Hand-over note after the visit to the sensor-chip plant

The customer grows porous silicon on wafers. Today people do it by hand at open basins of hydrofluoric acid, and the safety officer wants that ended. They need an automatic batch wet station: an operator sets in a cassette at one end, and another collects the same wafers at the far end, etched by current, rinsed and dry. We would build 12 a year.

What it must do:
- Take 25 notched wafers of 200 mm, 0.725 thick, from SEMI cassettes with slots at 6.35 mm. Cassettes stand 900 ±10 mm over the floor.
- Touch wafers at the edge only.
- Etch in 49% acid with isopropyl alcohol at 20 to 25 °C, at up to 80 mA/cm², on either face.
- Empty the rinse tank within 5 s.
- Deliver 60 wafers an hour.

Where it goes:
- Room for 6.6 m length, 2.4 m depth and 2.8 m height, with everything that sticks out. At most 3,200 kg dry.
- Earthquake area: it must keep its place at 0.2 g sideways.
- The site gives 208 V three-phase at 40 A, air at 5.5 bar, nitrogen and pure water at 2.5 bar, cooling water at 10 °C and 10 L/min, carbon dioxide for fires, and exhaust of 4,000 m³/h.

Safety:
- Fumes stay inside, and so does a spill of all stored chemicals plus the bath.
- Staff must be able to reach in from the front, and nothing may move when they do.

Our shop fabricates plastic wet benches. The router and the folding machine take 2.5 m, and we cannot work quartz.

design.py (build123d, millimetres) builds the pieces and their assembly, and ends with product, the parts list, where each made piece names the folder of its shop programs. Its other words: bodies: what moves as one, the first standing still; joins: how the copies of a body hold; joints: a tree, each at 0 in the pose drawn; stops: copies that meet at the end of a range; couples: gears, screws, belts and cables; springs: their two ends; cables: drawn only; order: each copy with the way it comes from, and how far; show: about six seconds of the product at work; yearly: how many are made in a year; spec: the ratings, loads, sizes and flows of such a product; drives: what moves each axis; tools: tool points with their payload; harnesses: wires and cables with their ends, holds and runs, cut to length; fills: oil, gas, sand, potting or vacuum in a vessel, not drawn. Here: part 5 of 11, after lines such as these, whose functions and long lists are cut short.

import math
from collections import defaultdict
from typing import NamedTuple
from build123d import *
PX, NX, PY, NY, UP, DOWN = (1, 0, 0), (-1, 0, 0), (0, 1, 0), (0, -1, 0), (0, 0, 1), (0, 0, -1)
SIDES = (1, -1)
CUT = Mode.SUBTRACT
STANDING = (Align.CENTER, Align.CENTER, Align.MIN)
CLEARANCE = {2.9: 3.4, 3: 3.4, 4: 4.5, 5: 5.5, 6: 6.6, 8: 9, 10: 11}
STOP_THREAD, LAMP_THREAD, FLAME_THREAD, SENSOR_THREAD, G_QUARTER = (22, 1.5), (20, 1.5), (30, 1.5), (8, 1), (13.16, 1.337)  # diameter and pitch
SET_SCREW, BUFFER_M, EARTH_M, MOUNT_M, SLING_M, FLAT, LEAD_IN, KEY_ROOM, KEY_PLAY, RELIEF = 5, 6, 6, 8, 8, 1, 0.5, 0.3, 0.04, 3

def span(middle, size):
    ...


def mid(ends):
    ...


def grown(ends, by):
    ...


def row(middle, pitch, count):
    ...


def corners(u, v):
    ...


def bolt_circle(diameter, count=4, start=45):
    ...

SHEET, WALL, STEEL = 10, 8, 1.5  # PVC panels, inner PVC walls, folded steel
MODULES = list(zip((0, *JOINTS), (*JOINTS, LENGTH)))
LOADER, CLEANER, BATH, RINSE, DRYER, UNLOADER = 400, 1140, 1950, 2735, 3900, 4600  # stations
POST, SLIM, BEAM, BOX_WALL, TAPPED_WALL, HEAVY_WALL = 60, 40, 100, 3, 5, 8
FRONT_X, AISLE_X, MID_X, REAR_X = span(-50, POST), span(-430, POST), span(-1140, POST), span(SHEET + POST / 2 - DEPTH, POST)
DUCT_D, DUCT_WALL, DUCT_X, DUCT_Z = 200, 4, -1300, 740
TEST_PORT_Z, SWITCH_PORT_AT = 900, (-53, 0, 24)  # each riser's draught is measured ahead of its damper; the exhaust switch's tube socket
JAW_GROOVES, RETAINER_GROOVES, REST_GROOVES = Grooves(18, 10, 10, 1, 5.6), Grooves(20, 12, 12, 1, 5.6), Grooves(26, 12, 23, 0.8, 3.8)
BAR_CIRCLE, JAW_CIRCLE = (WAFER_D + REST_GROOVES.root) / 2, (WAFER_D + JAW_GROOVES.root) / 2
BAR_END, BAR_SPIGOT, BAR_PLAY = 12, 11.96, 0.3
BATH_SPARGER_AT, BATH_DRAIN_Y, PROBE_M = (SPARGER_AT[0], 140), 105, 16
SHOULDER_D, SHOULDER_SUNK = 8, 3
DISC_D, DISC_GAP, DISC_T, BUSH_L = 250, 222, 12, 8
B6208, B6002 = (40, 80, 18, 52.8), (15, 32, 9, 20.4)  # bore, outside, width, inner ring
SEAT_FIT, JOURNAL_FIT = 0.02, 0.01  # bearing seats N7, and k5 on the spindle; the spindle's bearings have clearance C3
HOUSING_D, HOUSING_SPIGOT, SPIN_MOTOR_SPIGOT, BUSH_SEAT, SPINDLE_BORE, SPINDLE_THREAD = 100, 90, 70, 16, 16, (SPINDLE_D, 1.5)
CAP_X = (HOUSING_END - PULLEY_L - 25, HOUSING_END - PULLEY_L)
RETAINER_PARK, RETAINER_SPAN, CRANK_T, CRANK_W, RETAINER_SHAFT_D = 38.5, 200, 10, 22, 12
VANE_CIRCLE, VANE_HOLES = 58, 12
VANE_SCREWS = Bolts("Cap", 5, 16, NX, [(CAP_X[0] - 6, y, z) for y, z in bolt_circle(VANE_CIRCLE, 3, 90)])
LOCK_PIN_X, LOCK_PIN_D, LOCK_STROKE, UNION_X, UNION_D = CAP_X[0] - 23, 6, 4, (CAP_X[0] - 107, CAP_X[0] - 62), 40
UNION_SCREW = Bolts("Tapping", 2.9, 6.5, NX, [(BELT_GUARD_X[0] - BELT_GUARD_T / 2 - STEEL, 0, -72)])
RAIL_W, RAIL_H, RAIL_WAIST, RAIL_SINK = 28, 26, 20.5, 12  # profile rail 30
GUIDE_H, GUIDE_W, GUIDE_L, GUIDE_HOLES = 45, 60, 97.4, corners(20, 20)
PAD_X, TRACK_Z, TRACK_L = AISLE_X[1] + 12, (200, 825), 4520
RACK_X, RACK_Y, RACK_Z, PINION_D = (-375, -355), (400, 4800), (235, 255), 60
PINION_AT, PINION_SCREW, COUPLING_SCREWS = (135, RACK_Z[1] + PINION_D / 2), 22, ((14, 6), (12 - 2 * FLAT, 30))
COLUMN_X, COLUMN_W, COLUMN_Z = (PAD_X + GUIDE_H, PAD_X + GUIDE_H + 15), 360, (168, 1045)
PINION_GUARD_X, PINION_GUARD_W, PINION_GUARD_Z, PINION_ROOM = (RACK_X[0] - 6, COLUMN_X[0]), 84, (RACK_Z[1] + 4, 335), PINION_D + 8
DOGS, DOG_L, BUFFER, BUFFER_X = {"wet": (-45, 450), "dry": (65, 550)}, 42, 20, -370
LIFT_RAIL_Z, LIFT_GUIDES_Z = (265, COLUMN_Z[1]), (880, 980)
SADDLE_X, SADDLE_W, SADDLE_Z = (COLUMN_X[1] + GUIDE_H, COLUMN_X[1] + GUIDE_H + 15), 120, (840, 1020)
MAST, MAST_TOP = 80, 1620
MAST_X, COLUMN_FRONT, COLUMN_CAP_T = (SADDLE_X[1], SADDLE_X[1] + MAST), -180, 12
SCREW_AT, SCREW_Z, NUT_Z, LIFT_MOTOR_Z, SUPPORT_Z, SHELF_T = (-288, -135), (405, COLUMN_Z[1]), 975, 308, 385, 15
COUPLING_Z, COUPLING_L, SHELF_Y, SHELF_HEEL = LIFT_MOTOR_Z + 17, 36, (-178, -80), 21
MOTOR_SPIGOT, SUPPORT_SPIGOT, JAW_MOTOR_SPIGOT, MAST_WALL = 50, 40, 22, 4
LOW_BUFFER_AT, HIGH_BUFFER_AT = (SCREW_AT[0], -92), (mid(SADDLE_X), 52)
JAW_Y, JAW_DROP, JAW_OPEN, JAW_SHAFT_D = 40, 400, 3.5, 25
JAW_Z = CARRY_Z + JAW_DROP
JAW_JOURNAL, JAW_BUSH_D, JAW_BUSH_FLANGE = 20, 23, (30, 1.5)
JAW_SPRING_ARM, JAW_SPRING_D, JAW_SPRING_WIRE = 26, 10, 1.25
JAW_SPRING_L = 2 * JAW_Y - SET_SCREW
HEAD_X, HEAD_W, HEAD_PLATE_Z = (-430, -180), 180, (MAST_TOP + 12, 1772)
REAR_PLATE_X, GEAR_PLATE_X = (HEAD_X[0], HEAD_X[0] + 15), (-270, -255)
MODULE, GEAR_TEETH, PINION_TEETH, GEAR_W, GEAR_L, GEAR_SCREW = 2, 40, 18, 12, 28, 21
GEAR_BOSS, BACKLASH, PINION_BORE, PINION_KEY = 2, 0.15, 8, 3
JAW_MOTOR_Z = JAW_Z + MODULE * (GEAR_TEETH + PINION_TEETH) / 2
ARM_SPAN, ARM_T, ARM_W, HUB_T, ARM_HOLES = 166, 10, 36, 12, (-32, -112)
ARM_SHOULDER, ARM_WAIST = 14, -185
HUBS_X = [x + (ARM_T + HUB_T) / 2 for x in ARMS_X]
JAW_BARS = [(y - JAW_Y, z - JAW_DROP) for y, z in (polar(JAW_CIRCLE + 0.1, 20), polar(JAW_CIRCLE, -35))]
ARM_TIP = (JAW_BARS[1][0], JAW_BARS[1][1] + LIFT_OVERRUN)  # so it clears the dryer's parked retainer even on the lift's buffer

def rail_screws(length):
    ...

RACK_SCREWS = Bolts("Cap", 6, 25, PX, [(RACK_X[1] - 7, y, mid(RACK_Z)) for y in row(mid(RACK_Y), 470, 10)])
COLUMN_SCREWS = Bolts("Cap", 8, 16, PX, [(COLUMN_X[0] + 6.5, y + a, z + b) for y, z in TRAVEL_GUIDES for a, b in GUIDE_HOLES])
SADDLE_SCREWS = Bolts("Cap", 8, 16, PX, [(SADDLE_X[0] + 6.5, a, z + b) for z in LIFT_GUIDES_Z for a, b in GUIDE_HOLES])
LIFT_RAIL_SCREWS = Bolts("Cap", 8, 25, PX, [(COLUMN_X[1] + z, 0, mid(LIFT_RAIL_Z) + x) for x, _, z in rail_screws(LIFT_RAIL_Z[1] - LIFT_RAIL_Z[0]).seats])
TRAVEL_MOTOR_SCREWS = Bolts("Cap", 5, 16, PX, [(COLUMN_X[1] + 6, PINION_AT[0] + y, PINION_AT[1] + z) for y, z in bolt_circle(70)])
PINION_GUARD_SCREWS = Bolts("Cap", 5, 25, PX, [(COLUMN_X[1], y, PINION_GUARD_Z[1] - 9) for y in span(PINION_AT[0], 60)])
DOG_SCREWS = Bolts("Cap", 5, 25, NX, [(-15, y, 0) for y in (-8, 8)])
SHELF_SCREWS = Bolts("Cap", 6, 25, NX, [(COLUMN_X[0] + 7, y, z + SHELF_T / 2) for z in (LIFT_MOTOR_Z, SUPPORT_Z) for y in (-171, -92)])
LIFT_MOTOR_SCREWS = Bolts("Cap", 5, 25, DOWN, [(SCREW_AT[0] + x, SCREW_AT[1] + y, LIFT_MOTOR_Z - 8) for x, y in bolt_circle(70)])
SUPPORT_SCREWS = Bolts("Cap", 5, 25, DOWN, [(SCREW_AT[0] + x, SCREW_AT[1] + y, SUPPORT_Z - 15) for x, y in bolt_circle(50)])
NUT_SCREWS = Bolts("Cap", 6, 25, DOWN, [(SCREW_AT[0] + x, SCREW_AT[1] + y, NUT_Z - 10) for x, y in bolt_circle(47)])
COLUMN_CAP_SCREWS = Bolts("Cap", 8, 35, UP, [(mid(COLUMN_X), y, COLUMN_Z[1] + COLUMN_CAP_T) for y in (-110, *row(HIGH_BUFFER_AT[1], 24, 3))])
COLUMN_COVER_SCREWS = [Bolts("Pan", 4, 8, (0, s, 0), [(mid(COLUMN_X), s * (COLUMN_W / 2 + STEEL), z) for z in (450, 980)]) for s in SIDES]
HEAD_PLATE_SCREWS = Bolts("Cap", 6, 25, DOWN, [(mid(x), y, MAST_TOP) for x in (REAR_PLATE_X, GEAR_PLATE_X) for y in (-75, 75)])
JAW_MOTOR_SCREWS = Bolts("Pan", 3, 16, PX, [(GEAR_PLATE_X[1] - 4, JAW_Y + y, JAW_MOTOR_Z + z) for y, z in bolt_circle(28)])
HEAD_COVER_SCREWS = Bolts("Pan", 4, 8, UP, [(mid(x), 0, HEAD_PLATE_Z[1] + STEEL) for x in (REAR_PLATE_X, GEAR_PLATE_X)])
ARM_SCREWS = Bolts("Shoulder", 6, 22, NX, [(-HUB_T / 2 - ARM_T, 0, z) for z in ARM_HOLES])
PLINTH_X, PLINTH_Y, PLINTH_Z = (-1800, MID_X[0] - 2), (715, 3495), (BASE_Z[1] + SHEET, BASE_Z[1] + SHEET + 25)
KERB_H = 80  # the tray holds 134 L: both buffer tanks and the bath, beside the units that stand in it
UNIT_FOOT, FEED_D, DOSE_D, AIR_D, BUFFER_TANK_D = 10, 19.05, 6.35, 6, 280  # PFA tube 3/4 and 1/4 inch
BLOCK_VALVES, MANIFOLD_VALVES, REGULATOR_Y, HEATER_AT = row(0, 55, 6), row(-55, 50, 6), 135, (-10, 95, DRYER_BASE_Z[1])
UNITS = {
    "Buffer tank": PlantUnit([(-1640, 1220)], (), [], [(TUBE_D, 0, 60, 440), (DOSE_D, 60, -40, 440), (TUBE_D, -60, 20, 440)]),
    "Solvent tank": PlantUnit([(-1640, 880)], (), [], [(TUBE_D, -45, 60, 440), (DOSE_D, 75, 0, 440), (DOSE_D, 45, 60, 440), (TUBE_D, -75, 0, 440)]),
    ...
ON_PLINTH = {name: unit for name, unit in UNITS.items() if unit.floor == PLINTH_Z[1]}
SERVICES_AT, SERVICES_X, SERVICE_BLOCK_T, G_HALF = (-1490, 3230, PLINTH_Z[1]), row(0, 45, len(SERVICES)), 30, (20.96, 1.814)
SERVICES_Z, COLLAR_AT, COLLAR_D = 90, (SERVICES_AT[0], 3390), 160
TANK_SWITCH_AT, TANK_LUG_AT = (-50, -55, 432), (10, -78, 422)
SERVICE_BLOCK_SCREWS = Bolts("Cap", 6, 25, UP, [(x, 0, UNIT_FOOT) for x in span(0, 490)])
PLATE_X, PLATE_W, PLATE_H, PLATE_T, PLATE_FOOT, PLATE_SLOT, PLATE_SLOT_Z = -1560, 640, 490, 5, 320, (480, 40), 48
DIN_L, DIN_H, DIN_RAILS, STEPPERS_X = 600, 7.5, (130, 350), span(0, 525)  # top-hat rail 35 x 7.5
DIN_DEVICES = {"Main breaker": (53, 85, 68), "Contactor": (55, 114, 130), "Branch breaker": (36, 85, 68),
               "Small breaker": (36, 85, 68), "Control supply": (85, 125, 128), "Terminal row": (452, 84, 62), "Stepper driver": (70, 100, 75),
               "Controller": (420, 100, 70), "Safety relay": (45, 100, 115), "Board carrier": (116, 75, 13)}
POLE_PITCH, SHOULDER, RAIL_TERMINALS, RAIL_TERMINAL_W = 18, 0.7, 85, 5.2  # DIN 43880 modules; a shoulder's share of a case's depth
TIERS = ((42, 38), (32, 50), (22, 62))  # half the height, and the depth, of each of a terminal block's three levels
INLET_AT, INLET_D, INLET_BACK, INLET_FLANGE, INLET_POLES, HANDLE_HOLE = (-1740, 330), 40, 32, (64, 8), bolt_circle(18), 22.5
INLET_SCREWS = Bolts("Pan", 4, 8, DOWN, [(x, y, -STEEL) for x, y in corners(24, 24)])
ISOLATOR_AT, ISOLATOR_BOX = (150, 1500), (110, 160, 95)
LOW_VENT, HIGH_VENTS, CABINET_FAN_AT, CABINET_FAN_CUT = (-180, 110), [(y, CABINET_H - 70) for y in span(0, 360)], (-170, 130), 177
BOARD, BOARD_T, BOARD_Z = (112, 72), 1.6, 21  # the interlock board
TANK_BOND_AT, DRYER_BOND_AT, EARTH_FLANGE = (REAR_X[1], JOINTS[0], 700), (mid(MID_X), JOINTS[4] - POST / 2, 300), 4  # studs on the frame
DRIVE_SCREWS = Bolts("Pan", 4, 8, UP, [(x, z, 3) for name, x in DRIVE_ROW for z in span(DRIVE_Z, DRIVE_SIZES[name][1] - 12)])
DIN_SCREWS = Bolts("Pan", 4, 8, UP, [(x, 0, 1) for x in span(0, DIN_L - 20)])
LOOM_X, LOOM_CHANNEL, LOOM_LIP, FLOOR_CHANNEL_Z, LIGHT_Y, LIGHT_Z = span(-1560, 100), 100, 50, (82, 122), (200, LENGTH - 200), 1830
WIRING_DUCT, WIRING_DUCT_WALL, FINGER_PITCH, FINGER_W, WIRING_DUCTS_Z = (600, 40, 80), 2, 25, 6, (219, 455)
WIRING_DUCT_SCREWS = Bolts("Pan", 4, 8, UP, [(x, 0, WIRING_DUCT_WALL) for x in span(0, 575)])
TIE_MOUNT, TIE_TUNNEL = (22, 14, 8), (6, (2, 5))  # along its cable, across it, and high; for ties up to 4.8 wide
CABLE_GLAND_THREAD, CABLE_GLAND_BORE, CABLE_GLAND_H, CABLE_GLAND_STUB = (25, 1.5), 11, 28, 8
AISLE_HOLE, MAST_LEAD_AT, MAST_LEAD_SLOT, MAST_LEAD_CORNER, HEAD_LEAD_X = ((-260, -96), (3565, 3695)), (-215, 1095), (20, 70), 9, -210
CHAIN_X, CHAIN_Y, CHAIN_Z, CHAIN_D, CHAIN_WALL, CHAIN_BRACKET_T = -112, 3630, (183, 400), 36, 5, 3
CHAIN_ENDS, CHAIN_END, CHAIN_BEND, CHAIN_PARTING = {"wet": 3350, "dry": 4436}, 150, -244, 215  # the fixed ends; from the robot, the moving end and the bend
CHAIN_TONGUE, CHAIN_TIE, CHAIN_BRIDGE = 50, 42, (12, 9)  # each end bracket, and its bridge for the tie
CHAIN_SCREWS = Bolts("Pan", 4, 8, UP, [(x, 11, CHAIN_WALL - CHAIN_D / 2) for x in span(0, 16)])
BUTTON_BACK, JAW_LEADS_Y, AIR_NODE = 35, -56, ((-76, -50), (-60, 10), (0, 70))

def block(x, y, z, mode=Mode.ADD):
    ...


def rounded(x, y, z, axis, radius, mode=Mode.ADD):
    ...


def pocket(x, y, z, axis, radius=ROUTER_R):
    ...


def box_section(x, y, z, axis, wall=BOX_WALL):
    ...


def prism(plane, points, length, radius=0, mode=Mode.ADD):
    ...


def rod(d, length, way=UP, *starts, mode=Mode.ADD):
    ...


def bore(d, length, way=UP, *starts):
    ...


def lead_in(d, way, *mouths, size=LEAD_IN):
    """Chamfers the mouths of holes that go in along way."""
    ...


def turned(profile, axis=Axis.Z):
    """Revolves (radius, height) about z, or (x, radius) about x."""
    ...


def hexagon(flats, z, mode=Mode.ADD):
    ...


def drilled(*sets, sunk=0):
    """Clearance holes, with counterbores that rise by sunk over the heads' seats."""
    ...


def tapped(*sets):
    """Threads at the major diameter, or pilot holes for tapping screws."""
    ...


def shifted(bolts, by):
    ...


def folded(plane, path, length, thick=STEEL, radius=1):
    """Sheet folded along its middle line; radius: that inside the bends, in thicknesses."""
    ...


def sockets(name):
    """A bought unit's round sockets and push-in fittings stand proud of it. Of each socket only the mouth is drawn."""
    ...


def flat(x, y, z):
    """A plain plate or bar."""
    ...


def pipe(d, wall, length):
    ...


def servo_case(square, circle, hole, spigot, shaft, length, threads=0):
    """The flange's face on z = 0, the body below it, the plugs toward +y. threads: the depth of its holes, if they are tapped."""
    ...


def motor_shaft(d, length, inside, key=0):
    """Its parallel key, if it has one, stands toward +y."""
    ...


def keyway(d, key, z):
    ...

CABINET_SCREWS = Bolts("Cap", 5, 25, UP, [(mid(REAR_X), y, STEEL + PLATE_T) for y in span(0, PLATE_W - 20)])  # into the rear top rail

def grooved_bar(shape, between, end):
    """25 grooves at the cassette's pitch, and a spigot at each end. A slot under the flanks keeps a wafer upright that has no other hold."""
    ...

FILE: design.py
def make_retainer_crank():
    """Drawn hanging straight down from the rotor's axis."""
    with BuildPart() as crank:
        reach = BAR_CIRCLE + BAR_PLAY
        with BuildSketch(Plane.YZ):
            SlotCenterPoint((0, -reach / 2), (0, 0), CRANK_W)
        extrude(amount=CRANK_T / 2, both=True)
        bore(BAR_END, CRANK_T, PX, (-CRANK_T / 2, 0, 0), (-CRANK_T / 2, 0, -reach))
        bore(SET_SCREW, CRANK_W)
    return crank.part


def make_retainer_shaft():
    with BuildPart() as shaft:
        rod(RETAINER_SHAFT_D - 0.04, 15 - CAP_X[0] - RETAINER_SPAN / 2, PX, (CAP_X[0] - 15, 0, 0))
        chamfer(shaft.edges().filter_by(GeomType.CIRCLE), LEAD_IN)
        block(span(-(RETAINER_SPAN + CRANK_T) / 2, 8), span(0, 12), (5, 7), CUT)
        block((CAP_X[0] - 15, CAP_X[0]), span(0, 12), (4, 7), CUT)
    return shaft.part


def make_retainer_pin():
    with BuildPart() as pin:
        rod(RETAINER_SHAFT_D - 0.04, (DISC_GAP - RETAINER_SPAN) / 2 + DISC_T, PX, (RETAINER_SPAN / 2, 0, 0))
        chamfer(pin.edges().filter_by(GeomType.CIRCLE), LEAD_IN)
        block(span((RETAINER_SPAN + CRANK_T) / 2, 8), span(0, 12), (5, 7), CUT)
    return pin.part


def make_retainer_bush():
    with BuildPart() as bush:
        inside, outside = RETAINER_SHAFT_D / 2 + 0.025, BUSH_SEAT / 2 + 0.03
        turned([(inside, -BUSH_L), (outside - LEAD_IN, -BUSH_L), (outside, LEAD_IN - BUSH_L), (outside, 0), (11, 0), (11, 0.9), (inside, 0.9)])
    return bush.part


def make_vane_actuator():
    """Its spring shuts the retainer, and a second one then pushes the lock pin up into the hub; air draws the pin down and opens it."""
    with BuildPart() as case:
        x, sweep = CAP_X[0], 360 / VANE_HOLES
        turned([(x, 10.05), (x, 36), (x - 6, 36), (x - 6, 23), (x - 60, 23), (x - 60, 14), (x - 95, 14), (x - 95, 0), (x - 30, 0), (x - 30, 10.05)], Axis.X)
        rod(16, 16, DOWN, (LOCK_PIN_X, 0, -20))
        bore(LOCK_PIN_D + 0.05, 30, DOWN, (LOCK_PIN_X, 0, 0))
        with BuildSketch(Plane.YZ.offset(x - 6)):  # in these slots the retainer is set to the rotor
            for k in range(len(VANE_SCREWS.seats)):
                with BuildLine(mode=Mode.PRIVATE):
                    arc = CenterArc((0, 0), VANE_CIRCLE / 2, 90 + 120 * k - sweep / 2, sweep)
                SlotArc(arc, CLEARANCE[VANE_SCREWS.d])
        extrude(amount=6, mode=CUT)
    return case.part


def make_vane_lock_pin():
    with BuildPart() as pin:
        rod(LOCK_PIN_D, 18, DOWN, (LOCK_PIN_X, 0, -10.1))
        chamfer(pin.edges().sort_by(Axis.Z)[-1], LEAD_IN)
    return pin.part


def make_vane_union():
    """The standing part: two air ports, and the slip ring for the switches of pin and vane. Its torque arm is thin enough to follow it."""
    with BuildPart() as union:
        rod(UNION_D, UNION_X[1] - UNION_X[0], PX, (UNION_X[0], 0, 0))
        bore(28.1, 33.5, NX, (UNION_X[1], 0, 0))
        guard, end = UNION_SCREW.seats[0][0] + STEEL / 2, UNION_X[0] - STEEL / 2
        folded(Plane.XZ.offset(-15), [(guard, -85), (guard, -50), (end, -50), (end, 0)], 30)
        drilled(UNION_SCREW)
        sockets("Vane union")
    return union.part


def make_vane_actuator_hub():
    with BuildPart() as hub:
        rod(20, 29, NX, (CAP_X[0] - 1, 0, 0))
        bore(RETAINER_SHAFT_D, 15, NX, (CAP_X[0], 0, 0))
        block((CAP_X[0] - 15, CAP_X[0] - 1), span(0, 12), (4.02, 7))
        bore(LOCK_PIN_D + 0.1, LOCK_STROKE + 0.5, DOWN, (LOCK_PIN_X, 0, 10))
    return hub.part


# ================================================================ track and robots
def rail_section(play):
    w, n, h = RAIL_W / 2 + play, RAIL_WAIST / 2 + play, RAIL_H
    half = [(w, -play), (w, 0.45 * h), (n, 0.58 * h), (n, 0.68 * h), (w, 0.8 * h), (w, h + play)]
    return half + [(-y, z) for y, z in half[::-1]]


def profile_rail(length):
    with BuildPart() as rail:
        prism(Plane.YZ.offset(-length / 2), rail_section(0), length)
        drilled(rail_screws(length), sunk=RAIL_SINK)
    return rail.part


def make_travel_rail():
    return profile_rail(TRACK_L)


def make_lift_rail():
    return profile_rail(LIFT_RAIL_Z[1] - LIFT_RAIL_Z[0])


def make_guide_block():
    with BuildPart() as guide:
        block(span(0, 70), span(0, GUIDE_W), (6, GUIDE_H))
        block(span(0, GUIDE_L), span(0, GUIDE_W - 2), (6, GUIDE_H - 2))  # end caps with wipers
        rod(5, GUIDE_W / 2 + 8, PY, (42, 0, GUIDE_H - 8))  # grease nipple
        prism(Plane.YZ.offset(-GUIDE_L / 2), rail_section(0.15), GUIDE_L, mode=CUT)
        bore(8, 10, DOWN, *[(x, y, GUIDE_H) for x, y in GUIDE_HOLES])
    return guide.part


def make_rack():
    with BuildPart() as rack:  # drawn to its pitch line, without teeth
        block(RACK_X, RACK_Y, RACK_Z)
        drilled(RACK_SCREWS, sunk=7)
    return rack.part


def make_travel_pinion():
    with BuildPart() as pinion:  # drawn to its pitch circle, without teeth
        turned([(8, 17), (18, 17), (18, 27), (PINION_D / 2 - 0.2, 27), (PINION_D / 2 - 0.2, 46), (8, 46)])
        keyway(16, 5, (17, 46))
        bore(5, 19, PX, (0, 0, PINION_SCREW))
    return pinion.part


def make_pinion_guard():
    """Hoods the pinion behind the column, down to 2 over the tips of the rack's teeth."""
    with BuildPart() as guard:
        (y, z), (rear, front) = PINION_AT, PINION_GUARD_X
        block(PINION_GUARD_X, span(y, PINION_GUARD_W), PINION_GUARD_Z)
        fillet(guard.edges().filter_by(Axis.X).group_by(Axis.Z)[-1], 8)
        with BuildSketch(Plane.YZ.offset(front)):
            SlotCenterPoint((y, PINION_GUARD_Z[0]), PINION_AT, PINION_ROOM)
        extrude(amount=rear + 4 - front, mode=CUT)
        bore(6, PINION_GUARD_W / 2, PY, (mid(RACK_X), y, z - 10))  # the teeth are greased through this
        tapped(PINION_GUARD_SCREWS)
    return guard.part


def make_travel_motor():
    with BuildPart() as motor:
        rounded(span(0, 60), span(0, 60), (-6, 0), "Z", 4)
        rod(59, 98, DOWN)
        rod(50, 7)
        rounded(span(0, 60), span(0, 60), (-98, -80), "Z", 4)
        with Locations((0, 0, -98)):
            add(servo_case(60, 70, 5.5, 50, 14, 136))
        rod(16, 190, DOWN)
        bore(5.5, 6, DOWN, *[(x, y, 0) for x, y in bolt_circle(70)])
        bore(16.2, 27, DOWN, (0, 0, 7))
    return motor.part


def make_travel_motor_shaft():
    return motor_shaft(16, 37, 20, key=5)


def make_column():
    with BuildPart() as column:
        block(COLUMN_X, span(0, COLUMN_W), COLUMN_Z)
        bore(MOTOR_SPIGOT, 15, PX, (COLUMN_X[0], *PINION_AT))
        lead_in(MOTOR_SPIGOT, NX, (COLUMN_X[1], *PINION_AT))
        drilled(COLUMN_SCREWS, SHELF_SCREWS, sunk=10)
        drilled(PINION_GUARD_SCREWS)
        tapped(LIFT_RAIL_SCREWS._replace(length=30), TRAVEL_MOTOR_SCREWS._replace(length=20), COLUMN_CAP_SCREWS, *COLUMN_COVER_SCREWS)
        tapped(*[shifted(DOG_SCREWS._replace(length=30), (COLUMN_X[0], *at)) for at in DOGS.values()])
    return column.part


def make_travel_dog():
    with BuildPart() as dog:
        block((-DOG_L, 0), span(0, 30), span(0, 30))
        drilled(DOG_SCREWS, sunk=DOG_L)
    return dog.part


def shelf(z, seat, screws, thick=SHELF_T):
    with BuildPart() as plate:
        block((COLUMN_X[1], SCREW_AT[0] + 38), SHELF_Y, (z, z + thick))
        bore(seat, thick, UP, (*SCREW_AT, z))
        lead_in(seat, UP, (*SCREW_AT, z))
        tapped(SHELF_SCREWS, screws)
    return plate.part

def make_motor_shelf():
    """Deep enough to house the coupling, whose set screws are reached through two holes under the column's cover."""
    with BuildPart() as housing:
        add(shelf(LIFT_MOTOR_Z, MOTOR_SPIGOT, LIFT_MOTOR_SCREWS, COUPLING_Z + COUPLING_L + 2 - LIFT_MOTOR_Z))
        bore(SET_SCREW + 2, MOTOR_SPIGOT, NY, *[(*SCREW_AT, COUPLING_Z + at) for shaft, at in COUPLING_SCREWS])
    return housing.part


def make_bearing_shelf():
    """Its heel bears on the column well below the screws, so that the thrust does not pry them."""
    with BuildPart() as plate:
        add(shelf(SUPPORT_Z, SUPPORT_SPIGOT, SUPPORT_SCREWS._replace(length=30)))
        block((COLUMN_X[1], COLUMN_X[1] + 10), SHELF_Y, (SUPPORT_Z - SHELF_HEEL, SUPPORT_Z))
        bore(BUFFER_M, SHELF_T, UP, (*LOW_BUFFER_AT, SUPPORT_Z))
    return plate.part


def make_lift_motor():
    return servo_case(60, 70, 5.5, 50, 14, 136)


def make_lift_motor_shaft():
    return motor_shaft(14, 30, 102, key=5)


def make_lift_coupling():
    with BuildPart() as coupling:
        turned([(7, 0), (16, 0), (16, 12), (13, 12), (13, 24), (16, 24), (16, COUPLING_L), (6, COUPLING_L), (6, 15), (7, 15)])
        keyway(14, 5, (0, 15))
        bore(5, 17, PX, *[(0, 0, at) for shaft, at in COUPLING_SCREWS])
    return coupling.part


def make_screw_support():
    with BuildPart() as support:  # FK15, the flange's seat on z = 0
        rounded(span(0, 52), span(0, 52), (-15, 0), "Z", 8)
        rod(40, 17)
        bore(24.1, 32, UP, (0, 0, -15))
        bore(5.5, 15, DOWN, *[(x, y, 0) for x, y in bolt_circle(50)])
    return support.part


def make_screw_support_inner():
    return pipe(24, 4.5, 40)  # collars, inner rings and lock nut


def make_ball_screw():
    with BuildPart() as shaft:
        top = SCREW_Z[1] - SCREW_Z[0]
        turned([(0, -60), (6, -60), (6, -40), (7.5, -40), (7.5, 0), (10, 0), (10, top), (7.5, top), (7.5, top + 11), (0, top + 11)])
        block(span(0, 12), (-7, FLAT - 6), (-60, -42), CUT)  # for the coupling's set screw
    return shaft.part


def make_ball_nut():
    with BuildPart() as ball_nut:
        rod(58, 10, DOWN)
        block(span(0, 60), span(0, 44), (-10, 0), Mode.INTERSECT)
        rod(36, 41)
        bore(20, 51, UP, (0, 0, -10))
        bore(6.6, 10, DOWN, *[(x, y, 0) for x, y in bolt_circle(47)])
    return ball_nut.part


def make_column_cap():
    with BuildPart() as cap:
        z = (COLUMN_Z[1], COLUMN_Z[1] + COLUMN_CAP_T)
        block((COLUMN_X[0], COLUMN_FRONT), span(0, COLUMN_W), z)
        pocket((MAST_X[0] - 3, 0), span(0, MAST + 6), z, "Z", 6)
        pocket((MAST_LEAD_AT[0] - 20, 0), (0, MAST / 2 + 45), z, "Z", 6)  # the jaw motor's cables pass beside the mast
        bore(B6002[1] - SEAT_FIT, B6002[2], UP, (*SCREW_AT, z[0]))
        bore(26, COLUMN_CAP_T, UP, (*SCREW_AT, z[0]))
        lead_in(B6002[1] - SEAT_FIT, UP, (*SCREW_AT, z[0]))
        bore(BUFFER_M, COLUMN_CAP_T, UP, (*HIGH_BUFFER_AT, z[0]))
        bore(SLING_M, COLUMN_CAP_T, UP, *[(COLUMN_X[1] + 15, s * 85, z[0]) for s in SIDES])  # for eye bolts
        drilled(COLUMN_CAP_SCREWS)
    return cap.part


def make_column_cover():
    with BuildPart() as cover:
        y, x, foot = (COLUMN_W + STEEL) / 2, COLUMN_FRONT - STEEL / 2, 340
        folded(Plane.XY.offset(foot), [(COLUMN_X[0], -y), (x, -y), (x, y), (COLUMN_X[0], y)], COLUMN_Z[1] - foot)
        drilled(*COLUMN_COVER_SCREWS)
    return cover.part


def make_chain_bracket():
    with BuildPart() as bracket:
        x, z = COLUMN_FRONT + CHAIN_BRACKET_T / 2, CHAIN_Z[1] - (CHAIN_D + CHAIN_BRACKET_T) / 2
        folded(Plane.XZ.offset(-15), [(x, z - 38), (x, z), (CHAIN_X + CHAIN_D / 2, z)], 30, CHAIN_BRACKET_T)
        tapped(shifted(CHAIN_SCREWS, (CHAIN_X, -CHAIN_SCREWS.seats[0][1], CHAIN_Z[1])))
    return bracket.part


def make_saddle():
    with BuildPart() as saddle:
        block(SADDLE_X, span(0, SADDLE_W), SADDLE_Z)
        drilled(SADDLE_SCREWS, sunk=10)
    return saddle.part


def make_nut_lug():
    with BuildPart() as lug:
        block(span(SCREW_AT[0], 66), (SCREW_AT[1] - 30, -SADDLE_W / 2), (NUT_Z, NUT_Z + 20))
        bore(36.5, 20, UP, (*SCREW_AT, NUT_Z))
        tapped(NUT_SCREWS._replace(length=30))
    return lug.part


def make_mast():
    with BuildPart() as mast:
        box_section(MAST_X, span(0, MAST), (SADDLE_Z[0], MAST_TOP), "Z", MAST_WALL)
        bore(15, MAST, PX, *[(MAST_X[0], y, z) for _, y, z in SADDLE_SCREWS.seats])  # the saddle's screws go in through these
        x, z = map(span, MAST_LEAD_AT, MAST_LEAD_SLOT)
        pocket(x, (MAST / 2 - MAST_WALL, MAST / 2), z, "Y", MAST_LEAD_CORNER)  # and the jaw motor's cables through this
    return mast.part


def make_head_base():
    with BuildPart() as base:
        block(HEAD_X, span(0, HEAD_W), (MAST_TOP, HEAD_PLATE_Z[0]))
        bore(CABLE_GLAND_THREAD[0], 12, UP, (HEAD_LEAD_X, 0, MAST_TOP))  # the jaw motor's cables hang in the mast from a gland
        drilled(HEAD_PLATE_SCREWS)
    return base.part


def head_plate(x, face, way):
    with BuildPart() as plate:
        block(x, span(0, HEAD_W), HEAD_PLATE_Z)
        chamfer(plate.edges().filter_by(Axis.X).group_by(Axis.Z)[-1], 3)
        seats = [(face, s * JAW_Y, JAW_Z) for s in SIDES]
        bore(JAW_BUSH_FLANGE[0] + 1, JAW_BUSH_FLANGE[1] + 0.05, way, *seats)
        bore(JAW_BUSH_D, x[1] - x[0], way, *seats)
        tapped(HEAD_PLATE_SCREWS, HEAD_COVER_SCREWS)
    return plate.part


def make_head_rear_plate():
    return head_plate(REAR_PLATE_X, REAR_PLATE_X[0], PX)


def make_head_gear_plate():
    with BuildPart() as plate:
        add(head_plate(GEAR_PLATE_X, GEAR_PLATE_X[1], NX))
        bore(JAW_MOTOR_SPIGOT, 3, PX, (GEAR_PLATE_X[0], JAW_Y, JAW_MOTOR_Z))
        bore(16, 15, PX, (GEAR_PLATE_X[0], JAW_Y, JAW_MOTOR_Z))  # for the motor's shaft
        bore(20, 15, PX, (GEAR_PLATE_X[0], JAW_LEADS_Y, JAW_MOTOR_Z))  # and for its cables
        drilled(JAW_MOTOR_SCREWS, sunk=4)
    return plate.part


def make_head_cover():
    """Its end is folded down from the top, and shuts between the sides."""
    with BuildPart() as cover:
        y, top, end = (HEAD_W + STEEL) / 2, HEAD_PLATE_Z[1] + STEEL / 2, HEAD_X[1] + STEEL / 2
        relief_x, relief_z = end - 3 * STEEL, top - 2 * STEEL
        folded(Plane.YZ.offset(HEAD_X[0]), [(-y, MAST_TOP), (-y, top), (y, top), (y, MAST_TOP)], HEAD_X[1] + STEEL - HEAD_X[0])
        block((relief_x, end + STEEL), span(0, HEAD_W + 2 * STEEL), (relief_z, top + STEEL), CUT)
        folded(Plane.XZ.offset(2 * STEEL - HEAD_W / 2), [(relief_x, top), (end, top), (end, relief_z)], HEAD_W - 4 * STEEL)
        block(span(end, STEEL), span(0, HEAD_W - 0.6), (MAST_TOP, relief_z))
        drilled(HEAD_COVER_SCREWS)
    return cover.part


def make_jaw_motor():
    with BuildPart() as motor:
        rod(36, 42, DOWN)
        rod(22, 2)
        rounded(span(0, 42), span(0, 42), (-105, -42), "Z", 5)
        rod(40, 30, DOWN, (0, 0, -105))  # the brake keeps the jaws shut without power
        bore(8.1, 17, DOWN, (0, 0, 2))
        bore(3, 7, DOWN, *[(x, y, 0) for x, y in bolt_circle(28)])
        sockets("Jaw motor")
    return motor.part


def make_jaw_motor_shaft():
    return motor_shaft(PINION_BORE, 42, 15, key=PINION_KEY)


def spur_gear(teeth, phase, shaft, boss, hub):
    """Involute, 20 degrees; phase: the first tooth's place, in pitches from +x."""
    pitch = MODULE * teeth / 2
    base, tip, root = pitch * math.cos(math.radians(20)), pitch + MODULE, pitch - 1.25 * MODULE

    def unrolled(r):
        angle = math.acos(min(base / r, 1))
        return math.tan(angle) - angle

    def half(r):
        return math.degrees((math.pi * MODULE - BACKLASH) / 4 / pitch + unrolled(pitch) - unrolled(r))

    radii = [root + (tip - root) * k / 5 for k in range(6)]
    with BuildPart() as gear:
        with BuildSketch(Plane.XY.offset(GEAR_BOSS)):
            with BuildLine():
                for k in range(teeth):
                    at, step = 360 * (k + phase) / teeth, 360 / teeth
                    Spline(*[polar(r, at - half(r)) for r in radii])
                    ThreePointArc(polar(tip, at - half(tip)), polar(tip, at), polar(tip, at + half(tip)))
                    Spline(*[polar(r, at + half(r)) for r in radii[::-1]])
                    ThreePointArc(polar(root, at + half(root)), polar(root, at + step / 2), polar(root, at + step - half(root)))
            make_face()
        extrude(amount=GEAR_W)
        rod(boss, GEAR_BOSS)
        rod(hub, GEAR_L - GEAR_BOSS, UP, (0, 0, GEAR_BOSS))
        bore(shaft, GEAR_L)
        lead_in(shaft, DOWN, (0, 0, GEAR_L))
        bore(SET_SCREW, hub, PY, (0, 0, GEAR_SCREW))
    return gear.part


def make_jaw_gear():
    return spur_gear(GEAR_TEETH, 0.25, JAW_JOURNAL, 26, 36)


def make_jaw_pinion():
    with BuildPart() as pinion:
        add(spur_gear(PINION_TEETH, 0.75, PINION_BORE, 15, 27))
        keyway(PINION_BORE, PINION_KEY, (0, GEAR_L))
    return pinion.part


def make_jaw_spring():
    """Pulls both jaws the way the batch spreads them, so that their gears have no backlash to give when they take it up."""
    return pipe(JAW_SPRING_D, JAW_SPRING_WIRE, JAW_SPRING_L)


def make_jaw_shaft():
    with BuildPart() as shaft:
        tip, end = HUBS_X[0] - HUB_T / 2, GEAR_PLATE_X[1] + GEAR_L
        r, journal = JAW_SHAFT_D / 2 - 0.02, JAW_JOURNAL / 2
        turned([(tip, 0), (tip, r - 1), (tip + 1, r), (HEAD_X[0], r), (HEAD_X[0], journal), (end - 1, journal), (end, journal - 1), (end, 0)], Axis.X)
        block((GEAR_PLATE_X[1] + GEAR_SCREW - 5, end), span(0, 20), (journal - 1, 15), CUT)
    return shaft.part


def make_arm_hub():
    """Welded to its shaft in a jig, square to the gear's flat."""
    with BuildPart() as hub:
        rounded(span(0, HUB_T), span(0, 40), (ARM_HOLES[1] - 12, 20), "X", 8)
        bore(JAW_SHAFT_D, HUB_T, PX, (-HUB_T / 2, 0, 0))
        lead_in(JAW_SHAFT_D, NX, (HUB_T / 2, 0, 0))
        tapped(ARM_SCREWS)
        bore(SHOULDER_D, SHOULDER_SUNK + 0.5, PX, *[(-HUB_T / 2, 0, z) for z in ARM_HOLES])
    return hub.part


def make_jaw_arm():
    """Drawn from its shaft's axis: x outward, y up. It is broad against the batch's wedging, and two shoulder screws fit its reamed holes."""
    with BuildPart() as arm:
        with BuildSketch():
            Polygon((ARM_SHOULDER, ARM_HOLES[0]), (-ARM_SHOULDER, ARM_HOLES[0]), (-ARM_SHOULDER, ARM_WAIST), ARM_TIP, JAW_BARS[0], (JAW_BARS[0][0], ARM_WAIST), align=None)
            offset(amount=ARM_W / 2)
        extrude(amount=ARM_T / 2, both=True)
        bore(BAR_END, ARM_T, UP, *[(x, y, -ARM_T / 2) for x, y in JAW_BARS])
        bore(SHOULDER_D, ARM_T, UP, *[(0, y, -ARM_T / 2) for y in ARM_HOLES])
    return arm.part


def make_jaw_bar():
    return grooved_bar(JAW_GROOVES, ARM_SPAN, ARM_T)


# ================================================================ chemical plant
def make_plant_plinth():
    """The floor of the drip tray under the plant and the site's unions; no screw goes through it."""
    with BuildPart() as plinth:
        block(PLINTH_X, PLINTH_Y, PLINTH_Z)
        bore(COLLAR_D, PLINTH_Z[1] - PLINTH_Z[0], UP, (*COLLAR_AT, PLINTH_Z[0]))
        tapped(shifted(SERVICE_BLOCK_SCREWS, SERVICES_AT))
        bore(BUFFER_TANK_D + 2, 8, DOWN, *[(x, y, unit.floor) for unit in ON_PLINTH.values() if not unit.holes for x, y in unit.places])
        tapped(*[shifted(unit.screws, (x, y, unit.floor)) for unit in ON_PLINTH.values() if unit.holes for x, y in unit.places])
        bore(SLING_M, 20, DOWN, *[(x, y, PLINTH_Z[1]) for x in grown(PLINTH_X, -35) for y in grown(PLINTH_Y, -35)])  # for eye bolts
    return plinth.part


def make_inlet_collar():
    """The site's lines come up through it without a joint; it stands higher than the kerb."""
    return pipe(COLLAR_D, DUCT_WALL, PLINTH_Z[1] - PLINTH_Z[0] + KERB_H + 5)


def make_drip_ledge():
    """Bridges from the bath's plenum wall over the tray's kerb, under the acid hoses."""
    return flat((PLINTH_X[1] - 2 * SHEET, MID_X[1]), grown(MODULES[2], -POST / 2), (PLINTH_Z[1] + KERB_H, PLINTH_Z[1] + KERB_H + WALL))


def make_long_kerb():
    return flat(span(0, SHEET), PLINTH_Y, (0, KERB_H))


def make_short_kerb():
    return flat(grown(PLINTH_X, -SHEET), span(0, SHEET), (0, KERB_H))


def make_service_block():
    """Stands in the drip tray. Ten ports ISO 228 G1/2: the site's unions are screwed into one face, the machine's into the other."""
    with BuildPart() as plate:
        half = [(260, 0), (260, UNIT_FOOT), (230, UNIT_FOOT), (230, SERVICES_Z + 25)]
        prism(Plane.XZ.offset(-SERVICE_BLOCK_T / 2), half + [(-x, z) for x, z in half[::-1]], SERVICE_BLOCK_T)
        fillet([edge for edge in plate.edges().filter_by(Axis.Y) if abs(edge.center().X) < 240], 7)
        bore(G_HALF[0], SERVICE_BLOCK_T, PY, *[(x, -SERVICE_BLOCK_T / 2, SERVICES_Z) for x in SERVICES_X])
        drilled(SERVICE_BLOCK_SCREWS)
    return plate.part


def foot_and_ports(name):
    unit = UNITS[name]
    if unit.foot:
        rounded(span(0, unit.foot[0]), span(0, unit.foot[1]), (0, UNIT_FOOT), "Z", 5)
        drilled(unit.screws)
    for d, *mouth in unit.ports:  # the nuts of flared fittings
        rod(d + 9, 40, DOWN, mouth)
        bore(d - 2, 20, DOWN, mouth)


def make_buffer_tank():
    with BuildPart() as tank:
        r = BUFFER_TANK_D / 2
        turned([(0, -8), (r, -8), (r, 370), (100, 405), (25, 405), (25, 424), (0, 424), (0, 420), (21, 420), (21, 401), (98, 401), (r - 4, 368), (r - 4, -4), (0, -4)])
        rod(30, 30, UP, (*TANK_SWITCH_AT[:2], TANK_SWITCH_AT[2] - 30))  # level switch
        foot_and_ports("Buffer tank")
        sockets("Buffer tank")
    return tank.part


def make_solvent_tank():
    """Alcohol is kept in earthed stainless steel, under nitrogen."""
    with BuildPart() as tank:
        r = BUFFER_TANK_D / 2
        turned([(0, -8), (r, -8), (r, 370), (100, 405), (35, 405), (35, 420), (45, 420), (45, 432), (0, 432),
                (0, 428), (33, 428), (33, 403), (99, 403), (r - 2, 369), (r - 2, -6), (0, -6)])
        rod(30, 28, DOWN, TANK_SWITCH_AT)  # level switch
        rod(8, 18, DOWN, TANK_LUG_AT)  # earth stud
        foot_and_ports("Solvent tank")
        sockets("Solvent tank")
    return tank.part


def make_metering_pump():
    with BuildPart() as pump:
        rounded(span(0, 105), span(0, 85), (0, 125), "Z", 10)
        rod(80, 165)
        rod(26, 180, UP, (25, 0, 0))  # back-pressure valve
        foot_and_ports("Metering pump")
    return pump.part


def make_bellows_pump():
    with BuildPart() as pump:
        block(span(0, 155), span(0, 100), (0, 175))
        rod(135, 320, PY, (0, -160, 95))
        for y in span(0, 305):
            block(span(0, 155), span(y, 15), (0, 175))
        rod(8, 330, PY, *[(x, -165, 95 + z) for x, z in corners(65, 65)])
        foot_and_ports("Bellows pump")
    return pump.part


def make_acid_filter():
    with BuildPart() as housing:
        turned([(0, 0), (48, 0), (48, 310), (62, 310), (62, 350), (55, 350), (55, 405), (0, 405)])
        foot_and_ports("Acid filter")
    return housing.part


def make_bath_cooler():
    with BuildPart() as cooler:
        block(span(0, 100), span(0, 140), (0, 60))
        rod(140, 500, PY, (0, -250, 85))
        foot_and_ports("Bath cooler")
        sockets("Bath cooler")
    return cooler.part


def make_valve_block():
    with BuildPart() as valves:
        block(span(0, 110), span(0, 335), (0, 55))
        rod(40, 115, UP, *[(0, y, 0) for y in BLOCK_VALVES])
        foot_and_ports("Valve block")
    return valves.part


def make_valve_manifold():
    with BuildPart() as manifold:
        block(span(0, 70), span(0, 415), (0, 55))
        rod(40, 115, UP, *[(-13, y, 0) for y in MANIFOLD_VALVES])
        for d, high in ((62, 105), (30, 135)):  # the regulator's bonnet and stem
            rod(d, high, UP, (0, REGULATOR_Y, 0))
        rod(44, 20, UP, (0, REGULATOR_Y, 135))
        rod(42, 55, NX, (0, REGULATOR_Y, 80))  # gauge
        foot_and_ports("Valve manifold")
    return manifold.part


def make_gas_heater():
    with BuildPart() as heater:
        rounded(span(0, 215), span(0, 80), (5, 90), "X", 25)
        foot_and_ports("Gas heater")
        sockets("Gas heater")
    return heater.part


def make_air_terminal():
    with BuildPart() as terminal:
        block(span(0, 100), span(0, 355), (0, 45))
        with Locations(*[(-12, y, 45) for y in row(32.5, 11, 26)]):
            Box(70, 10, 45, align=STANDING)
        with Locations((0, -140, 45)):  # filter, regulator and gauge
            Cylinder(22, 170, align=STANDING)
        block(span(0, 55), span(-140, 55), (125, 175))
        rod(42, 45, NX, (0, -140, 150))
        foot_and_ports("Air terminal")
        block(*AIR_NODE)  # bus node
        sockets("Air terminal")
    return terminal.part


def make_level_sensor():
    """Reads the head of liquid on its flush diaphragm."""
    with BuildPart() as probe:
        turned([(0, -30), (11, -30), (11, 0), (8, 0), (8, SHEET), (0, SHEET)])
        hexagon(24, (-8, 0))
    return probe.part


def make_resistivity_probe():
    with BuildPart() as probe:
        turned([(0, -40), (11, -40), (11, 0), (PROBE_M / 2, 0), (PROBE_M / 2, SHEET), (6, SHEET), (6, 50), (0, 50)])
        hexagon(24, (-8, 0))
        bore(6, 12, PX, (-6, 0, 20), (-6, 0, 40))  # the rinse water stands in its cell
    return probe.part


def make_temperature_probe():
    with BuildPart() as probe:
        turned([(0, -40), (11, -40), (11, 0), (PROBE_M / 2, 0), (PROBE_M / 2, SHEET), (3, SHEET), (3, 80), (0, 80)])
        hexagon(24, (-8, 0))
    return probe.part


def make_leak_sensor():
    return flat(span(0, 30), span(0, 40), (0, 12))


def make_flame_sensor():
    with BuildPart() as sensor:
        turned([(0, -12), (15, -12), (15, 0), (24, 0), (24, 70), (0, 70)])
        sockets("Flame sensor")
    return sensor.part


def make_hydrogen_sensor():
    return make_flame_sensor()  # the same case M30


def make_work_light():
    with BuildPart() as light:
        block((0, 14), LIGHT_Y, span(0, 20))
        fillet(light.edges().filter_by(Axis.Y).group_by(Axis.X)[-1], 8)
        sockets("Work light")
    return light.part


# ================================================================ electrics
def make_mounting_plate():
    """Drawn with its face on z = 0 and its foot on y = 0; it is tapped for both rails, both ducts and the drives, and so serves each cabinet."""
    with BuildPart() as plate:
        half = PLATE_T / 2
        folded(Plane.YZ.offset(-PLATE_W / 2), [(half, PLATE_FOOT), (half, -half), (PLATE_H, -half)], PLATE_W, PLATE_T, 1.6)
        pocket(span(0, PLATE_SLOT[0]), span(PLATE_SLOT_Z, PLATE_SLOT[1]), (-PLATE_T, 0), "Z", 10)
        tapped(*[shifted(DIN_SCREWS, (0, y, 0)) for y in DIN_RAILS], *[shifted(WIRING_DUCT_SCREWS, (0, y, 0)) for y in WIRING_DUCTS_Z], DRIVE_SCREWS)
        bore(CLEARANCE[CABINET_SCREWS.d], PLATE_T, PY, *[(y, 0, PLATE_X - x) for x, y, z in CABINET_SCREWS.seats])
    return plate.part


def make_top_hat_rail():
    with BuildPart() as rail:
        half = [(13.5, 0), (13.5, DIN_H - 1), (17.5, DIN_H - 1), (17.5, DIN_H), (12.5, DIN_H), (12.5, 1)]
        prism(Plane.YZ.offset(-DIN_L / 2), half + [(-y, z) for y, z in half[::-1]], DIN_L)
        drilled(DIN_SCREWS)
    return rail.part


def rail_places(names):
    """Devices side by side about the middle of a rail, 5 apart."""
    widths = [DIN_DEVICES[name][0] + 5 for name in names]
    return [(name, sum(widths[:n]) + (widths[n] - sum(widths)) / 2) for n, name in enumerate(names)]


def rail_hooks(wide, high):
    """A device's back lies on the rail's flanges at z = 0; two hooks snap behind them."""
    for s in SIDES:
        block(span(0, wide), (s * 17.5, s * 20), (0, high), CUT)
        hook = ((17.6, high + 1), (17.6, -1), (16.9, -1), (17.6, -3), (18.8, -3), (18.8, high + 1))
        prism(Plane.YZ.offset(-wide / 2), [(s * y, z) for y, z in hook], wide)


def din_case(name, poles, pitch=POLE_PITCH):
    """A case for the top-hat rail, with a well for each terminal screw in both shoulders."""
    wide, high, deep = DIN_DEVICES[name]
    with BuildPart() as case:
        block(span(0, wide), span(0, high), (0, SHOULDER * deep))
        block(span(0, wide), span(0, 0.55 * high), (0, deep))
        rail_hooks(wide, 10)
        bore(min(7, pitch - 2), 6, DOWN, *[(x, y, SHOULDER * deep) for x in row(0, pitch, poles) for y in span(0, 0.78 * high)])
    return case.part


def breaker(name, poles):
    wide, _, deep = DIN_DEVICES[name]
    with BuildPart() as switch:
        add(din_case(name, poles))
        with Locations(*[(x, 6, deep) for x in row(0, POLE_PITCH, poles)]):  # a lever for each pole
            Box(8, 5, 9, align=STANDING)
        rounded(span(0, wide - 4), span(6, 7), (deep + 7, deep + 13), "X", 2)  # the bar that joins them
    return switch.part


def make_mains_inlet():
    """The wall's outer face lies on z = 0; the site's coupler goes over its four pins."""
    with BuildPart() as inlet:
        r, (square, thick) = INLET_D / 2, INLET_FLANGE
        turned([(0, -INLET_BACK), (r, -INLET_BACK), (r, 40), (r - 2.5, 40), (r - 2.5, thick), (0, thick)])
        rounded(span(0, square), span(0, square), (0, thick), "Z", 6)
        rod(3.6, 24, UP, *[(x, y, thick) for x, y in INLET_POLES])
        tapped(INLET_SCREWS)
    return inlet.part


def make_isolator():
    """Its case lies behind z = 0, and the handle's stem draws it against the panel."""
    with BuildPart() as isolator:
        wide, high, deep = ISOLATOR_BOX
        rounded(span(0, wide), span(0, high), (-deep, 0), "Z", 8)
        rod(30, 20, PY, *[(x, high / 2, -deep / 2) for x in span(0, wide / 2)])  # glands
        bore(STOP_THREAD[0], 20, DOWN)
    return isolator.part


def make_isolator_handle():
    with BuildPart() as handle:
        rounded(span(0, 66), span(0, 66), (0, 14), "Z", 6)
        rounded(span(0, 14), span(0, 60), (14, 34), "Z", 5)
        rod(STOP_THREAD[0], SHEET + 14, DOWN)
    return handle.part


def make_cabinet_fan():
    """Grille, filter mat and fan; the grille's back seats on the cover at z = 0."""
    with BuildPart() as fan:
        block(span(0, 204), span(0, 204), (0, 24))
        chamfer(fan.edges().group_by(Axis.Z)[-1], 9.6)
        block(span(0, CABINET_FAN_CUT - 1), span(0, CABINET_FAN_CUT - 1), (-18, 0))
        half = [(CABINET_FAN_CUT / 2 + 0.5, -STEEL), (CABINET_FAN_CUT / 2 - 0.5, -8)]
        prism(Plane.XZ.offset(-15), half + [(-x, z) for x, z in half[::-1]], 30)  # barbs
        block(span(0, 123), span(0, 123), (-105, 0))
        bore(115, 105, DOWN)
        rod(46, 105, DOWN)
        with Locations(*[(0, y, 12) for y in row(0, 12, 12)]):
            Box(150, 6, 24, mode=CUT)
    return fan.part


def make_board_carrier():
    """The board lies on two ledges and a rib between them, and snaps under the barbs of the side walls."""
    wide, high, deep = DIN_DEVICES["Board carrier"]
    with BuildPart() as carrier:
        edge, top = BOARD[1] / 2, BOARD_Z + BOARD_T
        block(span(0, wide), span(0, high), (0, deep))
        rail_hooks(wide, 10)
        block(span(0, wide), span(16, 2), (deep, BOARD_Z))
        for s in SIDES:
            wall = ((edge + 0.1, deep), (edge + 0.1, top), (edge - 0.5, top), (edge + 0.3, top + 2), (high / 2, top + 2), (high / 2, deep))
            prism(Plane.YZ.offset(-wide / 2), [(s * y, z) for y, z in wall], wide)
            block(span(0, wide), (s * (edge - 2.5), s * (edge - 0.5)), (deep, BOARD_Z))
            block((s * (BOARD[0] / 2 + 0.2), s * wide / 2), span(0, 40), (deep, top))
    return carrier.part


def make_interlock_board():
    """Each sound sensor holds a relay in; one pole of each is in series with the safety relay's loop, the other reports to the controller."""
    with BuildPart() as board:
        rounded(span(0, BOARD[0]), span(0, BOARD[1]), (0, BOARD_T), "Z", 1)
    return board.part


def make_exhaust_switch():
    """Senses the drop from the plenum, through its G1/4 stub, to the riser, through a tube."""
    with BuildPart() as switch:
        r = G_QUARTER[0] / 2
        turned([(2, -10), (r, -10), (r, 0), (9, 0), (9, 14), (41, 14), (41, 34), (30, 38), (30, 64), (0, 64), (0, 16), (2, 16)])
        hexagon(19, (0, 8))
        rod(10, 14, PX, SWITCH_PORT_AT)
        bore(AIR_D, 12, PX, SWITCH_PORT_AT)
        bore(4, 8)
        sockets("Exhaust switch")
    return switch.part


def make_earth_stud():
    """Flanged weld stud with its toothed washer and nut; the cable's ring lies between them and the flange, which is kept free of paint."""
    with BuildPart() as stud:
        rod(EARTH_M, 16)
        rod(14, EARTH_FLANGE)
        rod(12, 1, UP, (0, 0, EARTH_FLANGE + 1.5))
        hexagon(10, (EARTH_FLANGE + 2.5, EARTH_FLANGE + 7.5))
    return stud.part


def make_wiring_duct():
    """Its lid is left off."""
    with BuildPart() as duct:
        long, wide, deep = WIRING_DUCT
        block(span(0, long), span(0, wide), (0, deep))
        block(span(0, long), span(0, wide - 2 * WIRING_DUCT_WALL), (WIRING_DUCT_WALL, deep), CUT)
        with Locations(*[(x, 0, 12) for x in row(0, FINGER_PITCH, long // FINGER_PITCH)]):
            Box(FINGER_PITCH - FINGER_W, wide, deep, align=STANDING, mode=CUT)
        drilled(WIRING_DUCT_SCREWS)
    return duct.part

def make_tie_mount():
    """The cable lies on it along x, and the tie goes through the tunnel."""
    with BuildPart() as mount:
        long, wide, high = TIE_MOUNT
        prism(Plane.XZ.offset(-wide / 2), [(-long / 2, 0), (long / 2, 0), (long / 2, 2), (long / 4, high), (-long / 4, high), (-long / 2, 2)], wide)
        block(span(0, TIE_TUNNEL[0]), span(0, wide), TIE_TUNNEL[1], CUT)
    return mount.part


def make_cable_gland():
    """Its shoulder seats on z = 0; the holes of its insert are drawn as one."""
    with BuildPart() as gland:
        r = CABLE_GLAND_THREAD[0] / 2
        turned([(0, -CABLE_GLAND_STUB), (r, -CABLE_GLAND_STUB), (r, CABLE_GLAND_H - 4), (r - 4, CABLE_GLAND_H), (0, CABLE_GLAND_H)])
        hexagon(30, (0, 5))
        hexagon(30, (12, CABLE_GLAND_H - 6))
        bore(CABLE_GLAND_BORE, CABLE_GLAND_H + CABLE_GLAND_STUB, DOWN, (0, 0, CABLE_GLAND_H))
        bore(2 * r - 6, CABLE_GLAND_STUB + 12, DOWN, (0, 0, 12))
    return gland.part


def energy_chain(end, level, keep):
    """One run of a robot's chain, with its end bracket and its share of the bend. The links are left out, and the chain is parted in the bend."""
    with BuildPart() as chain:
        with BuildLine() as path:
            Line((0, end, CHAIN_Z[0]), (0, CHAIN_BEND, CHAIN_Z[0]))
            ThreePointArc((0, CHAIN_BEND, CHAIN_Z[0]), (0, CHAIN_BEND + (CHAIN_Z[0] - CHAIN_Z[1]) / 2, mid(CHAIN_Z)), (0, CHAIN_BEND, CHAIN_Z[1]))
            Line((0, CHAIN_BEND, CHAIN_Z[1]), (0, end, CHAIN_Z[1]))
        with BuildSketch(Plane((0, end, CHAIN_Z[0]), PX, NY)) as section:
            Rectangle(CHAIN_D, CHAIN_D)
            Rectangle(CHAIN_D - 2 * CHAIN_WALL, CHAIN_D - 2 * CHAIN_WALL, mode=CUT)
        sweep(section.sketch, path.line)
        split(bisect_by=Plane.XY.offset(CHAIN_PARTING), keep=keep)
        floor = level - CHAIN_D / 2
        block(span(0, CHAIN_D), (end, end + CHAIN_TONGUE), (floor, floor + CHAIN_WALL))
        block(span(0, CHAIN_D), span(end + CHAIN_TIE, CHAIN_BRIDGE[0]), (floor, floor + CHAIN_BRIDGE[1]))
        block(span(0, CHAIN_D), span(end + CHAIN_TIE, TIE_TUNNEL[0]), (floor + 3, floor + 6), CUT)
        drilled(shifted(CHAIN_SCREWS, (0, end, level)))
    return chain.part


def make_long_chain():
    return energy_chain(CHAIN_ENDS["wet"] - CLEANER, CHAIN_Z[0], Keep.BOTTOM)


def make_short_chain():
    return energy_chain(CHAIN_ENDS["dry"] - UNLOADER, CHAIN_Z[0], Keep.BOTTOM)


def make_chain_loop():
    return energy_chain(CHAIN_END, CHAIN_Z[1], Keep.TOP)


def make_main_breaker():
    return breaker("Main breaker", 3)


def make_contactor():
    with BuildPart() as contactor:
        deep = DIN_DEVICES["Contactor"][2]
        add(din_case("Contactor", 3))
        block(span(0, 16), span(0, 20), (deep - 5, deep), CUT)
        block(span(0, 10), span(0, 8), (deep - 5, deep - 1))  # the armature's flag
    return contactor.part


def make_branch_breaker():
    return breaker("Branch breaker", 2)


def make_small_breaker():
    return breaker("Small breaker", 2)


def make_control_supply():
    with BuildPart() as supply:
        wide, _, deep = DIN_DEVICES["Control supply"]
        add(din_case("Control supply", 5, 9))
        with Locations(*[(0, y, deep) for y in row(0, 7, 8)]):  # vents
            Box(wide - 20, 3, 4, mode=CUT)
    return supply.part


def make_terminal_row():
    """The machine's cables go in from the front, on the lower steps; the cabinet's own wires from above. Their entries are left out."""
    with BuildPart() as terminals:
        wide, high, deep = DIN_DEVICES["Terminal row"]
        for half, top in TIERS:
            block(span(0, wide), span(0, 2 * half), (0, top))
        rail_hooks(wide, 10)
        block(span(0, RAIL_TERMINALS * RAIL_TERMINAL_W), span(0, 5), (deep - 4, deep), CUT)  # the shaft for the bridges
        with Locations(*[(x, 0, deep) for x in row(0, RAIL_TERMINAL_W, RAIL_TERMINALS + 1)]):  # the seams between the terminals
            Box(0.4, high, 2, mode=CUT)
    return terminals.part


def make_stepper_driver():
    with BuildPart() as driver:
        add(din_case("Stepper driver", 10, 6))
        sockets("Stepper driver")
    return driver.part
